Hello,

We sell 250 µL pipette tips to research and teaching labs, and we need a reusable bench rack for them. It holds 96 tips upright, and the user picks them up with a single or multichannel pipette without touching them. Empty racks are refilled by hand from above. We expect to need 500,000 a year. It is a cheap product, and cost matters a great deal.

The tips stand 8 by 12 at 9 mm, within 0.2 mm, to suit multichannel pipettes (ANSI/SLAS 4). The tip is our own and slimmer than the universal kind. It measures at most 5.0 mm under its collar, hangs 46 mm below the collar's seat and stands 14 mm above it. Picking up a tip takes about 7 N, so a row of twelve takes 85 N. Nothing under a row, of eight or of twelve, may sag more than 0.5 mm, or the middle channels leak.

Closed, the rack must stay within 145 x 105 x 80 mm, and it may weigh 120 g empty. Racks are stacked on shelves and must not slide off each other. The cover should open with one hand at 2 N or less, and users want to see what is left without opening it.

Filled racks are steam sterilised at 121 °C for 15 minutes, at least ten times. Steam must reach the tips with the cover on, and afterwards the cover must keep dust out. Racks are washed in water, 70% ethanol or dilute bleach. Whatever holds the tips must come out by hand for this, but must not rise when tips are drawn.

Our partner is an injection moulder. Its moulds are two-plate with cold runners, so parts are fed at an edge and keep a stub of up to 0.5 mm. Standing steel must be at least 1 mm thick. Assembly is pushing parts together by hand, with no screws or glue.

Regards,
Product manager, liquid handling

# The design

## What the tips and the pipette dictate

The hole centres span 63 x 99 mm. Height adds up from the bench: 0.6 recess under the floor, 1.4 floor, 2 clearance, 46 tip below the deck, 14 above it, 2 clearance and 1.3 lid. That makes 67.3 mm, so the 80 mm limit leaves room for a low stacking feature but not for a handle.

There are two load cases on the deck:
- a row of twelve at 85 N, running the long way;
- a row of eight at 8 x 7 = 56 N, running the short way. It is lighter, but it falls on only a few ribs.

Steam and dust make opposite demands on the cover, so it needs two states.

## Layout: tub, deck and loose lid

| Choice | Alternative | Why it loses |
|---|---|---|
| Separate deck in a closed tub | Deck moulded with the walls, clip-on floor | Still three pieces with the lid, and the rack must be turned over to open it for washing |
| 1.5 mm plate on a rib grid | Solid plate of like stiffness, about 10 mm | About 70 g against 33 g, which takes the rack past 120 g; thick sections also cool slowly |
| Latch tabs inside the end walls | Squeeze levers outside them | 10 mm of finger room at each end makes 128.4 + 20 = 148 mm, over the 145 limit |
| Lift-off lid that vents when turned round | Hinged lid | Open, it stands about 90 mm above the rim in the way of the pipette, and needs a second detent for venting |
| The same | Holes in the lid | They let dust in all the time |

## A deck that does not sag

Ribs 1 mm thick run between all rows and columns, down to 14 mm below the deck's top. The worst regular case is a row of eight near the middle. Suppose the two ribs beside it carry everything, 28 N each over a 76 mm span. At its weakest section, through the holes, each rib with its strip of plate has I of about 310 mm⁴. With E = 1300 MPa, sag = 5FL³/384EI = 0.4 mm. The rest of the grid helps.

For the row of twelve, I count only the eight cross ribs that stand on side shoulders: 85/8 = 10.6 N each at mid-span, or 0.2 mm.

The holes are 5.2 mm for a 5.0 mm tip, with mouths opened to 6.2 mm to guide the points.

## Carrying the deck without thick walls

The tub's walls are pushed inward as twelve panels, 14 mm wide at the foot and 3.5 mm deep. Their tops form shoulders at 36 mm height, where the deck's skirt and rib ends land. The push goes down the panels to the bench, and the latches carry none of it. Solid ledges would need sections several times the 1.4 mm wall.

The panels also set the rack's width. From the centre it is 31.5 to the last hole, 2.5 tip, 1.4 clearance, 1.4 wall and 3.5 panel, then 3.0 for 3° of draft over 58 mm. Doubled, that gives a rim of 86.6 mm. At 124 mm, the length leaves room beyond the last holes for the latches.

## Latches that a hand can free

Each end of the deck has a springy tab with a barb. The barb clicks over a pad in the end wall and sits 0.8 mm behind it in a window. The flat top of the barb stops the deck from lifting, after 0.35 mm of play.

The tab is rooted 14 mm below the deck's top, because it needs length. With a lever of 11.5 mm and a root 2.6 mm thick, strain = 1.5 x 2.6 x 0.8/11.5² = 2.4% at release. A pinch to the stop moves the barb 1.2 mm, or 3.5%. PP bears that repeatedly, as it is under half of its yield strain of about 8%. A 6 mm lever would give 8.7%.

The tab stands 1.5 mm clear of the pocket's edge, which stops a hard pinch and leaves room for sound steel in the mould. Latched tabs are unstrained, so they do not creep in the steriliser.

## One lid, two heights

Three ribs inside each long wall of the lid drop into three notches in the rim, set 3 mm off centre. Turned 180°, the ribs miss the notches and stand on the rim, and the lid sits 3 mm higher.

The long walls are set back 0.3 mm and lowered 1 mm between corner posts that centre the lid. Raised, the gap round the rim is about 2 x 112 x 0.7 + 2 x 99 x 0.4 = 240 mm². Steam then passes the deck at its four corners, each cut by 7 mm (about 24 mm² apiece).

Closed, the skirt overlaps the rim by 16.7 mm at the ends and 15.7 mm along the lowered long walls. It covers the catch windows in both positions.

A 2 mm ridge on top of the lid takes the foot of the next rack with 0.4 mm of play a side.

## Material and moulds

All three pieces are PP. It stands 121 °C steam, ethanol and bleach, flexes well and is cheap. Polystyrene softens below 121 °C, and polycarbonate costs more and degrades in repeated steam. At 500,000 a year, each piece earns its own steel mould.

| Piece | Material | Process | What it asks of the shape |
|---|---|---|---|
| Base | PP, green | Injection moulding, edge gate on one end of the rim | 3° draft, panels open downward, a slide for each catch window |
| Deck | PP, green | Injection moulding, edge gate on one long side at the top | Ribs thinner than the plate, 0.5° draft on them, a slide for each latch |
| Lid | PP, clear | Injection moulding, edge gate on one long side at the mouth | Even 1.3 mm wall, 2° draft, polished steel |

The deck's gate stub would foul the tub. Its long sides therefore stand back 0.4 mm at the top, which leaves 0.65 mm to the wall, and the foot of the skirt keeps the 0.25 mm that centres the deck. The small dished mark on the lid is surface detail, not a gate. The deck has none: a 3.2 mm mark there would need a steel ring only 0.8 mm thick, under the 1 mm limit.

Nothing is bought in; the tips are the customer's.

## Putting it together

1. Mould the pieces and let them cool flat.
2. Stand the base in a nest.
3. Press the deck straight down until both latches click, then pull lightly to check.
4. Load tips, if the rack is sold filled.
5. Put the lid on in its low position.

## Check against the brief

| Target | Verdict |
|---|---|
| 96 places, 9 ± 0.2 mm | Drawn at 9; moulded pitch to be tested |
| Room for the tip | Met: 2 mm at the floor, at least 1.6 mm under the lid |
| Sag 0.5 mm at most | To be tested: 0.4 mm worked for the middle rows; the end rows, where the latch pockets interrupt the skirt, are not worked and must be before release |
| 145 x 105 x 80 mm closed | Met: 128.4 x 91.6 x 69.3 |
| 120 g | Met: 116 cm³ x 0.905 = 105 g |
| Stacking | Met: held by the ridge |
| Cover, one hand, 2 N | Met once the base's stub is cleared (see below): it only has to be lifted, about 0.26 N |
| Contents visible | Met: clear lid |
| Ten steam cycles; steam to the tips | To be tested |
| Dust | To be tested: a long overlap, no seal |
| Washing agents | Met by PP |
| Deck out by hand, held in use | Held by two barbs; release estimated at 5 to 8 N a tab, to be tested |
| Moulding limits, no screws or glue | Met but for the base's stub, which is open (see below) |
| Low cost | Not costed; the moulder's prices for moulds and pieces are needed first |

Still open:
- **Hard pushes.** At 50 N a tip, a row of twelve may sag about 1.7 mm and a row of eight 2.8 mm. This is an estimate, to be tested. If the buyer wants 0.5 mm held here too, the ribs must be deeper.
- **Finger room.** The tabs stand only 3 mm above the rim and their lips are 117 mm apart, a wide pinch for a small hand. Such a user can take one tab in each hand. If trials show that fingers slip off, the tabs must be taller.
- **Loose lid.** Only its weight holds it, so a tipped rack spills. The buyer must say whether it needs a catch; none is drawn.
- **Base gate.** A 0.5 mm stub uses most of the lid's 0.6 mm of total lengthwise play. The 0.1 mm left doesn't cover moulding tolerance, so the rim needs a recess at the gate, or the lid more play.
- **Tip fit.** The collar must be wider than the 6.2 mm mouth to sit on the flat. The brief doesn't give its diameter, so I have to ask. Universal tips do not fit.

design.py (build123d, millimetres) builds the pieces and their assembly, and ends with product, the parts list, where each made piece names the folder of its shop programs. Its other words: bodies: what moves as one, the first standing still; joints: a tree, each at 0 in the pose drawn; after: joints that move first; holds_by: the pair that keeps a setting, or hand, or load; loose: taken away before the rest moves; stops: copies that meet at the end of a range; order: each copy with the way it comes from, and how far; show: about six seconds of the product at work; comes_out: pulls right out; limbs: a latch, tab or flap that bends as part of its piece; carries: the load of its use; yearly: how many are made in a year; spec: the ratings, loads, sizes and flows of such a product; turn: leaves its place by turning.

FILE: design.py
"""Reusable 96-place rack for 250 µL pipette tips: base, snap-in deck and lift-off lid, all moulded in PP."""
from math import degrees, hypot, radians, tan

from build123d import *

DRAFT, LID_DRAFT, POST_DRAFT, RIB_DRAFT, NOTCH_DRAFT = 3, 2, 1, 0.5, 5
SLOPE, LID_SLOPE, POST_SLOPE, RIB_SLOPE = (tan(radians(angle)) for angle in (DRAFT, LID_DRAFT, POST_DRAFT, RIB_DRAFT))
PIP_D = 1.6

# Room for the tips: the maker's own 250 µL kind, slimmer under the collar than a universal 200 µL tip
TIP_BODY_D, TIP_HANG, TIP_COLLAR, TIP_CLEAR = 5, 46, 14, 2  # the most that passes, hangs below and stands above the deck's top

# Base
RIM_W, RIM_L, CORNER_R, INSIDE_R = 86.6, 124, 1, 0.6
WALL, END_WALL = 1.4, 1.7  # the ends bear the latches' push
DECK_DROP = 8  # from the rim to the deck's top
POST_L, POST_OUT, POST_UP = 6, 0.3, 1  # corner posts centre the lid and leave a steam gap along the sides
NOTCH_W, NOTCH_DEPTH, NOTCH_PITCH, NOTCH_SHIFT = 2.6, 3, 36, 3  # off centre: the turned lid's ribs miss them
PANEL_W, PANEL_DEPTH = 14, 3.5  # inset panels, whose tops carry the deck's skirt and ribs
SIDE_PANELS, SIDE_PANEL_PITCH, END_PANEL_PITCH = 4, 27, 45
RECESS_W, RECESS_L, RECESS_H = 60, 96, 0.6  # under the floor, so that it stands on its border
CATCH_W, CATCH_IN, CATCH_LAND, CATCH_RAMP = 14.5, 0.8, 0.5, 1  # a pad inside each end wall, over which the barb clicks
WINDOW_W, WINDOW_H, CATCH_PLAY = 11, 2.5, 0.35  # in the pad; the lid's skirt covers it either way round
DECK_Z = RECESS_H + WALL + TIP_CLEAR + TIP_HANG
BASE_H = DECK_Z + DECK_DROP
FOOT_W, FOOT_L = RIM_W - 2 * BASE_H * SLOPE, RIM_L - 2 * BASE_H * SLOPE
SIDE_Z = BASE_H - POST_UP
NOTCH_Z = SIDE_Z - NOTCH_DEPTH

# Deck
PITCH, COLUMNS, ROWS = 9, 8, 12  # pitch 9 of multichannel pipettes (ANSI/SLAS 4)
HOLE_D, LEAD_IN = TIP_BODY_D + 0.2, 0.5
DECK_PLAY, CORNER_CUT = 0.25, 7  # the cut corners pass steam to the tips' points
DECK_H, PLATE, SKIRT, SKIRT_CHAMFER, RIB = 14, 1.5, 1.7, 0.4, 1
GATE_ROOM = 0.4  # the long sides stand back at the top, so that the edge gate's stub clears the base; the skirt's foot centres the deck
POCKET_W, POCKET_IN, POCKET_R = 16.4, 5.3, 3
TAB_W, TAB_UP, TAB_GAP = 11, 11, 1.5  # the tab stands above the rim; the pocket's edge, TAB_GAP behind it, stops a hard pinch
TAB_TOP_T, LIP_OUT, LIP_H = 1.4, 0.8, 1.2  # an outward lip on each tab, by which the fingers lift the deck
TAB_H, TAB_ROOT_W, TAB_ROOT_T, TAB_NECK_T, TAB_ROOT_R = 14, 13.4, 2.6, 2.4, 0.5  # under the deck's top
CHEEK_T, CHEEK_L, BAR_H = 1.6, 10, 8  # two cheeks and a bar between them carry the tab's root
BARB_W, BARB_GRIP, BARB_DROP, BARB_LAND, BARB_RAMP = 10, 0.8, 1.5, 0.5, 2  # flat on top, a ramp below
SHOULDER_Z = DECK_Z - DECK_H
DECK_W, DECK_L = (size - 2 * (wall + DECK_DROP * SLOPE + DECK_PLAY) for size, wall in ((RIM_W, WALL), (RIM_L, END_WALL)))
TAB_Y = DECK_L / 2 - POCKET_IN + TAB_GAP
TAB_BACK = [(TAB_Y + (TAB_H + BAR_H) * RIB_SLOPE, -TAB_H - BAR_H), (TAB_Y, 0), (TAB_Y + TAB_UP * SLOPE, TAB_UP)]
TAB_ROOT_Y = TAB_Y + TAB_H * RIB_SLOPE + TAB_ROOT_T / 2
LIP_Y = TAB_Y + TAB_UP * SLOPE + TAB_TOP_T + LIP_OUT
CATCH_Y, CATCH_Z = DECK_L / 2 + DECK_PLAY - BARB_DROP * SLOPE - CATCH_IN, DECK_Z - BARB_DROP + CATCH_PLAY
BARB_Y = CATCH_Y + BARB_GRIP

# Lid
LID_H, LID_WALL, LID_PLAY, LID_R = 26, 1.3, 0.3, 1.8
LID_RIB_T, LID_RIB_IN = 1, 2.2
LID_DIMPLE_D, LID_DIMPLE_H = 6.5, 0.4
RIDGE_H, RIDGE_T, RIDGE_PLAY = 2, 1, 0.4  # round the lid's top, it takes the foot of a stacked rack
LID_X, LID_Y = 7.2, 114.5
CLOSED_H = DECK_Z + TIP_COLLAR + TIP_CLEAR + LID_WALL
LID_W, LID_L = (size + 2 * (LID_PLAY + LID_WALL - (CLOSED_H - BASE_H) * LID_SLOPE) for size in (RIM_W + 2 * POST_OUT, RIM_L))


def frustum(width, length, z0, z1, slope=SLOPE):
    """A box that is width x length at z = 0 and widens upward by the draft, taken from z0 to z1."""
    with BuildPart() as box:
        for z in (z0, z1):
            with BuildSketch(Plane.XY.offset(z)):
                Rectangle(width + 2 * z * slope, length + 2 * z * slope)
        loft(ruled=True)
    return box.part


def closed_edges(part):
    """All edges of a tub but those of its mouth."""
    return part.edges() - part.edges().group_by(Axis.Z)[-1]


def dimple(diameter, depth):
    """A dished mark round a flat pip, rising from z = 0."""
    with BuildPart() as dish:
        Cone(diameter / 2, diameter / 2 - 1.5 * depth, depth, align=(Align.CENTER, Align.CENTER, Align.MIN))
        Cylinder(PIP_D / 2, 2 * depth, mode=Mode.SUBTRACT)
    return dish.part


def panels(grow):
    """The wall panels: as seen from outside, or grown by the wall, from inside."""
    across, along = 3 * PANEL_DEPTH + 2 * grow, PANEL_W + 2 * grow
    with BuildPart() as hollows:
        with BuildSketch():
            with GridLocations(FOOT_W + PANEL_DEPTH, SIDE_PANEL_PITCH, 2, SIDE_PANELS):
                Rectangle(across, along)
            with GridLocations(END_PANEL_PITCH, FOOT_L + PANEL_DEPTH, 2, 2):
                Rectangle(along, across)
        extrude(amount=SHOULDER_Z - WALL + grow, taper=DRAFT)
    return hollows.part


def recess(grow):
    """The hollow under the floor, or grown by the wall, the raised floor inside."""
    with BuildPart() as hollow:
        with BuildSketch():
            Rectangle(RECESS_W + 3 * grow, RECESS_L + 3 * grow)
        extrude(amount=RECESS_H + grow, taper=45)
    return hollow.part


def catch():
    """The pad of the +y wall: a ramp on top, then a nearly upright face that runs out into the wall."""
    with BuildPart() as pad:
        with BuildSketch(Plane.XY.offset(CATCH_Z + CATCH_LAND + CATCH_RAMP)):
            with Locations((0, CATCH_Y)):
                Rectangle(CATCH_W, WALL, align=(Align.CENTER, Align.MIN))
        extrude(amount=-DECK_Z / 2, taper=-RIB_DRAFT)
        chamfer(pad.edges().group_by(Axis.Z)[-1].sort_by(Axis.Y)[0], CATCH_RAMP)
    return pad.part


def base_room():
    """The inside of the tub."""
    with BuildPart() as room:
        add(frustum(FOOT_W - 2 * WALL, FOOT_L - 2 * END_WALL, WALL, BASE_H))
        add([panels(WALL), recess(WALL)], mode=Mode.SUBTRACT)
        fillet(closed_edges(room), INSIDE_R)
        with PolarLocations(0, 2):
            add(catch(), mode=Mode.SUBTRACT)
    return room.part


def window(reach):
    """The catch window of the +y wall, from just inside its pad outward."""
    with BuildPart() as cut:
        with BuildSketch(Plane.XZ.offset(-(CATCH_Y - CATCH_IN))):
            with Locations((0, CATCH_Z - WINDOW_H / 2)):
                Rectangle(WINDOW_W, WINDOW_H)
        extrude(amount=-reach, taper=-RIB_DRAFT)
    return cut.part


def make_base():
    side_l = RIM_L - 2 * POST_L
    with BuildPart() as base:
        add(frustum(FOOT_W + 2 * POST_OUT, FOOT_L, 0, BASE_H))
        fillet(closed_edges(base), CORNER_R)
        # Long sides, set back and lowered between the corner posts
        for side in (1, -1):
            for z, width in ((0, FOOT_W), (BASE_H, RIM_W)):
                with BuildSketch(Plane.XY.offset(z)):
                    with Locations((side * (width + WALL) / 2, 0)):
                        Rectangle(WALL, side_l + 2 * (BASE_H - z) * POST_SLOPE)
            loft(ruled=True, mode=Mode.SUBTRACT)
        with BuildSketch(Plane.YZ):
            with Locations((0, BASE_H)):
                Trapezoid(side_l, POST_UP, 90 - NOTCH_DRAFT, rotation=180, align=(Align.CENTER, Align.MIN))
            # Notches for the lid's ribs
            with Locations((NOTCH_SHIFT, SIDE_Z)), GridLocations(NOTCH_PITCH, 0, 3, 1):
                Trapezoid(NOTCH_W, NOTCH_DEPTH, 90 - NOTCH_DRAFT, rotation=180, align=(Align.CENTER, Align.MIN))
        extrude(amount=RIM_W, both=True, mode=Mode.SUBTRACT)
        with BuildPart(mode=Mode.SUBTRACT) as hollows:
            add(panels(0))
            fillet(hollows.edges() - hollows.edges().group_by(Axis.Z)[0], INSIDE_R)
        add([base_room(), recess(0)], mode=Mode.SUBTRACT)
        with PolarLocations(0, 2):
            add(window(3 * END_WALL), mode=Mode.SUBTRACT)
    return base.part


def deck_outline(inset, z, depth, draft):
    """The deck's eight-cornered outline, drawn down from z."""
    with BuildPart() as prism:
        with BuildSketch(Plane.XY.offset(z)) as outline:
            Rectangle(DECK_W, DECK_L)
            chamfer(outline.vertices(), CORNER_CUT)
            offset(amount=-inset, kind=Kind.INTERSECTION)
        extrude(amount=-depth, taper=draft)
    return prism.part


def pocket(reach, rise):
    """The room round the +y tab, from its root to rise above the deck's top; it flares outward, to reach past the deck's end."""
    with BuildPart() as room:
        for z in (-TAB_H, rise):
            with BuildSketch(Plane.XY.offset(z)) as outline:
                with Locations((0, DECK_L / 2 + reach)):
                    Trapezoid(POCKET_W + 2 * (reach * SLOPE - z * RIB_SLOPE), POCKET_IN + reach - z * RIB_SLOPE, 90 - DRAFT,
                              rotation=180, align=(Align.CENTER, Align.MIN))
                fillet(outline.vertices().group_by(Axis.Y)[0], POCKET_R)
        loft(ruled=True)
    return room.part


def latch():
    """The spring tab of the +y end: it rises from a bar, and carries the barb and the lip outside."""
    root, neck, top = TAB_ROOT_Y + TAB_ROOT_T / 2, TAB_Y + TAB_NECK_T, LIP_Y - LIP_OUT
    with BuildPart() as tab:
        with BuildSketch(Plane.YZ):
            Polygon(*TAB_BACK[::-1], (root - BAR_H * SLOPE, -TAB_H - BAR_H), (root, -TAB_H), (neck, -BARB_DROP),
                    (top, TAB_UP - LIP_H), (LIP_Y, TAB_UP - LIP_H), (LIP_Y, TAB_UP - LIP_H / 2), (LIP_Y - LIP_H / 2, TAB_UP), align=None)
        extrude(amount=PITCH, both=True)
        with BuildSketch(Plane.XZ) as front:
            Polygon((-TAB_ROOT_W / 2, -TAB_H), (TAB_ROOT_W / 2, -TAB_H), (TAB_W / 2, TAB_UP), (-TAB_W / 2, TAB_UP), align=None)
            with Locations((0, -TAB_H - BAR_H / 2)):
                Rectangle(2 * PITCH, BAR_H)
            fillet([*front.vertices().group_by(Axis.Y)[1].sort_by(Axis.X)[1:3], *front.vertices().group_by(Axis.Y)[-1]], TAB_ROOT_R)
        extrude(amount=-RIM_L / 2, mode=Mode.INTERSECT)
        with BuildSketch(Plane.YZ):
            with Locations((0, -BARB_DROP)):
                Polygon((neck, 0), (neck, -BARB_LAND - BARB_RAMP), (BARB_Y, -BARB_LAND), (BARB_Y, 0), align=None)
        extrude(amount=BARB_W / 2, both=True)
    return tab.part


def make_deck():
    """Its top face is z = 0."""
    with BuildPart() as deck:
        add(deck_outline(0, 0, DECK_H, DRAFT))
        chamfer(deck.edges().group_by(Axis.Z)[0], SKIRT_CHAMFER)  # leads it in and clears the shoulders' fillets
        add(frustum(DECK_W - 2 * GATE_ROOM, RIM_L, -DECK_H, 0, RIB_SLOPE), mode=Mode.INTERSECT)
        add(deck_outline(SKIRT, -PLATE, DECK_H, -RIB_DRAFT), mode=Mode.SUBTRACT)
        # A rib between all rows and all columns
        for count, turn, length in ((COLUMNS - 1, 0, DECK_L), (ROWS - 1, 90, DECK_W)):
            with BuildSketch(Plane.XY.offset(-PLATE).reverse().rotated((0, 0, turn))):
                with GridLocations(PITCH, 0, count, 1):
                    Rectangle(RIB, length - 2 * (SKIRT - SKIRT_CHAMFER))
            extrude(amount=DECK_H - PLATE, taper=RIB_DRAFT)
        # Latches: the ribs beside each pocket are deepened to cheeks
        with BuildSketch(Plane.XY.offset(-PLATE).reverse()):
            with GridLocations(2 * PITCH + RIB - CHEEK_T, DECK_L - CHEEK_L, 2, 2):
                Rectangle(CHEEK_T, CHEEK_L)
        extrude(amount=TAB_H + BAR_H - PLATE, taper=RIB_DRAFT)
        add(deck_outline(0, 0, TAB_H + BAR_H, DRAFT), mode=Mode.INTERSECT)
        with PolarLocations(0, 2):
            add(pocket(WALL, 0), mode=Mode.SUBTRACT)
            add(latch())
        # Tip holes
        with GridLocations(PITCH, PITCH, COLUMNS, ROWS):
            CounterSinkHole(HOLE_D / 2, HOLE_D / 2 + LEAD_IN, DECK_H, 90)
    return deck.part


def lid_room():
    """The inside of the lid."""
    with BuildPart() as room:
        add(frustum(LID_W - 2 * LID_WALL, LID_L - 2 * LID_WALL, LID_WALL, LID_H, LID_SLOPE))
        fillet(closed_edges(room), LID_R - LID_WALL)
    return room.part


def make_lid():
    """Open side up, its top face on z = 0."""
    with BuildPart() as lid:
        add(frustum(LID_W, LID_L, 0, LID_H, LID_SLOPE))
        fillet(closed_edges(lid), LID_R)
        add(lid_room(), mode=Mode.SUBTRACT)
        # Ribs: in the rim's notches the lid is closed; turned round they stand on the rim and shorten the steam's way under the skirt
        with BuildSketch(Plane.XY.offset(LID_WALL)):
            with Locations((0, NOTCH_SHIFT)), GridLocations(LID_W - LID_WALL - LID_RIB_IN, NOTCH_PITCH, 2, 3):
                Rectangle(LID_RIB_IN + LID_WALL / 2, LID_RIB_T)
        extrude(amount=CLOSED_H - LID_WALL - NOTCH_Z, taper=RIB_DRAFT)
        # Stacking ridge
        foot_w, foot_l = FOOT_W + 2 * (POST_OUT + RIDGE_PLAY), FOOT_L + 2 * RIDGE_PLAY
        with BuildSketch(Plane.XY.reverse()):
            RectangleRounded(foot_w + 2 * RIDGE_T, foot_l + 2 * RIDGE_T, CORNER_R + RIDGE_T)
        extrude(amount=RIDGE_H, taper=DRAFT)
        with BuildSketch(Plane.XY.reverse()):
            RectangleRounded(foot_w, foot_l, CORNER_R)
        extrude(amount=RIDGE_H, taper=-DRAFT, mode=Mode.SUBTRACT)
        # Dished mark, not a gate; the swelling inside keeps the wall even
        with Locations((0, 0, LID_WALL)):
            Cone(LID_DIMPLE_D / 2 + LID_DIMPLE_H, LID_DIMPLE_D / 2 - LID_DIMPLE_H, LID_DIMPLE_H, align=(Align.CENTER, Align.CENTER, Align.MIN))
        add(dimple(LID_DIMPLE_D, LID_DIMPLE_H), mode=Mode.SUBTRACT)
    return lid.part


if __name__ == "__main__":
    assembly = Compound(children=[
        Location((0, 0, 0)) * make_base(),  # Base-1
        Location((0, 0, DECK_Z)) * make_deck(),  # Deck-1
        Location((LID_X, LID_Y, RIDGE_H), (0, 0, 90)) * make_lid(),  # Lid-1
    ])

GREEN = "#078a48 plastic"
LATCHES = {"far latch": 1, "near latch": -1}
TAB_FREE = TAB_H - TAB_ROOT_R  # it bends above its root fillets
TAB_SWING = round(degrees(0.9 * TAB_GAP / TAB_FREE), 1)  # until its edges meet the pocket's round corners: 1.2 at the barb, which is free after 0.8
DECK_LIFT = 35
PINCHED, LATCHED = dict.fromkeys(LATCHES, TAB_SWING), dict.fromkeys(LATCHES, 0)
ARC, ARC_Z = 70, RIDGE_H + CLOSED_H - DECK_Z
LID_WAY = [2 * ARC - LID_X, 2 * ARC - LID_Y, DECK_Z - ARC_Z]
LID_TRAVEL = hypot(*LID_WAY)
LID_GRIP = [LID_X, LID_Y + LID_W / 2, RIDGE_H + LID_H / 2]
BASE_GRIP = [(FOOT_W + RIM_W) / 4, 0, BASE_H / 2]
TIP, TIP_SEAT = "maker's own 250 µL tip", [PITCH / 2, PITCH / 2, DECK_Z]
TAB_GRIP = [0, LIP_Y, DECK_Z + TAB_UP - LIP_H * 0.75]

product = {
    "name": "96-place rack for 250 µL pipette tips",
    "yearly": 500000,
    "pieces": {
        "Base": {"folder": "base", "material": "PP", "finish": GREEN},
        "Deck": {"folder": "deck", "material": "PP", "finish": GREEN},
        "Lid": {"folder": "lid", "material": "PP", "finish": "clear"},
    },
    "bodies": {"base": ["Base-1"], "deck": ["Deck-1"], "lid": ["Lid-1"]},
    "limbs": [{"name": name, "of": "Deck-1", "at": [0, end * TAB_ROOT_Y, DECK_Z - TAB_FREE], "axis": [end, 0, 0], "range": [0, TAB_SWING],
               "box": [[-TAB_ROOT_W / 2 - TAB_ROOT_R / 2, min(ys), -TAB_FREE], [TAB_ROOT_W / 2 + TAB_ROOT_R / 2, max(ys), TAB_UP + 1]]}
              for name, end in LATCHES.items() for ys in [(end * (TAB_Y - TAB_GAP / 4), end * RIM_L / 2)]],
    "joints": [
        # Seated, the deck is held by its two barbs; it lifts only with the tabs pinched, but goes in without, over their ramps
        {"name": "deck", "type": "slide", "on": "base", "moves": "deck", "at": [0, 0, DECK_Z], "axis": [0, 0, 1], "range": [0, DECK_LIFT],
         "comes_out": True, "holds_by": "hand", "after": {"lid.turn": 0, **PINCHED}},
        {"name": "lid", "type": "turn-slide", "on": "base", "moves": "lid", "at": [LID_X - ARC, LID_Y - ARC, ARC_Z], "axis": LID_WAY, "about": [1, -1, 0],
         "range": {"slide": [0, LID_TRAVEL], "turn": [0, 180]}, "loose": True, "holds_by": "hand", "after": {"lid.slide": LID_TRAVEL}},
    ],
    "stops": [{"joint": "deck", "at": 0, "between": ["Deck-1", "Base-1"]},
              {"joint": "lid.turn", "at": 180, "between": ["Lid-1", "Base-1"]},
              *[{"joint": name, "at": TAB_SWING, "between": [name, "Deck-1"]} for name in LATCHES]],
    "carries": [{"on": ["Deck-1"], "newtons": 85}],  # a 12-channel pipette mounting a row of tips
    "order": [{"put": ["Base-1"]},
              {"put": ["Deck-1"], "from": [0, 0, 1], "travel": DECK_LIFT},
              {"put": ["Lid-1"], "from": [0, 0, 1], "travel": BASE_H}],
    "show": [{"move": PINCHED, "seconds": 0.4}, {"move": {"deck": DECK_LIFT}, "seconds": 1},
             {"move": {"deck": 0}, "seconds": 1}, {"move": LATCHED, "seconds": 0.3},
             {"move": {"lid.slide": LID_TRAVEL}, "seconds": 1}, {"move": {"lid.turn": 180}, "seconds": 2.3}],
    "spec": {
        "grams": 105,
        "mates": [["Deck-1", "pitch 9"]],
        "wetted": ["Base-1", "Deck-1", "Lid-1"],  # when washed and steamed; the sample touches only the tips
        "meets": ["water", "ethanol", "bleach", "autoclave"],
        "range_c": [4, 121],
        "loads": [{"on": "Deck-1", "newtons": 85, "way": [0, 0, -1], "at": [PITCH / 2, 0, DECK_Z]}],
        "acts": [
            {"act": "plate lid", "joint": "lid.turn", "from": 180, "to": 150, "grip": "Lid-1", "at": LID_GRIP, "hold": "Base-1",
             "by": [], "curve": [[180, 0.25], [150, 0.2]], "source": "worked"},
            # The hand holds the refill or the pipette, not the deck
            {"act": "load tips", "mate": TIP, "grip": "Deck-1", "at": TIP_SEAT, "hold": "Base-1",
             "by": [], "curve": [[0, -0.3], [TIP_HANG, -0.3]], "source": "worked"},
            {"act": "tip on", "mate": TIP, "grip": "Deck-1", "at": TIP_SEAT, "hold": "Base-1",
             "by": ["the tip's seal on the pipette"], "curve": [[0, 0], [4, 2], [5, 7]], "source": "7 N a tip, usual for low-force tips"},
            {"act": "tip from hole", "mate": TIP, "grip": "Deck-1", "at": TIP_SEAT, "hold": "Base-1",
             "by": [], "curve": [[0, 0.003], [TIP_HANG, 0.003]], "source": "worked"},
            {"act": "pinch deck latch", "joint": "far latch", "from": 0, "to": TAB_SWING, "grip": "Deck-1", "at": TAB_GRIP, "hold": "Base-1",
             "by": ["far latch"], "curve": [[0, 0], [TAB_SWING, 8]], "source": "worked"},
            {"act": "lift deck out", "joint": "deck", "from": 0, "to": DECK_LIFT, "grip": "Deck-1", "at": TAB_GRIP, "hold": "Base-1",
             "by": [], "curve": [[0, 0.3], [DECK_LIFT, 0.3]], "source": "worked"},
            {"act": "press deck in", "joint": "deck", "from": DECK_LIFT, "to": 0, "grip": "Deck-1", "at": [0, 0, DECK_Z], "hold": "Base-1",
             "by": [[name, "Base-1"] for name in LATCHES], "curve": [[DECK_LIFT, -0.3], [2.4, -0.3], [1.4, 12], [1.3, 2], [0.4, 2], [0, 0]], "source": "worked"},
            {"act": "put lid on", "joint": "lid.turn", "from": 150, "to": 180, "grip": "Lid-1", "at": LID_GRIP, "hold": "Base-1",
             "by": [], "curve": [[150, -0.2], [180, -0.25]], "source": "worked"},
            {"act": "lift", "mate": "bench", "grip": "Base-1", "at": BASE_GRIP, "by": [], "curve": [[0, 1], [50, 1]], "source": "worked"},
        ],
    },
}
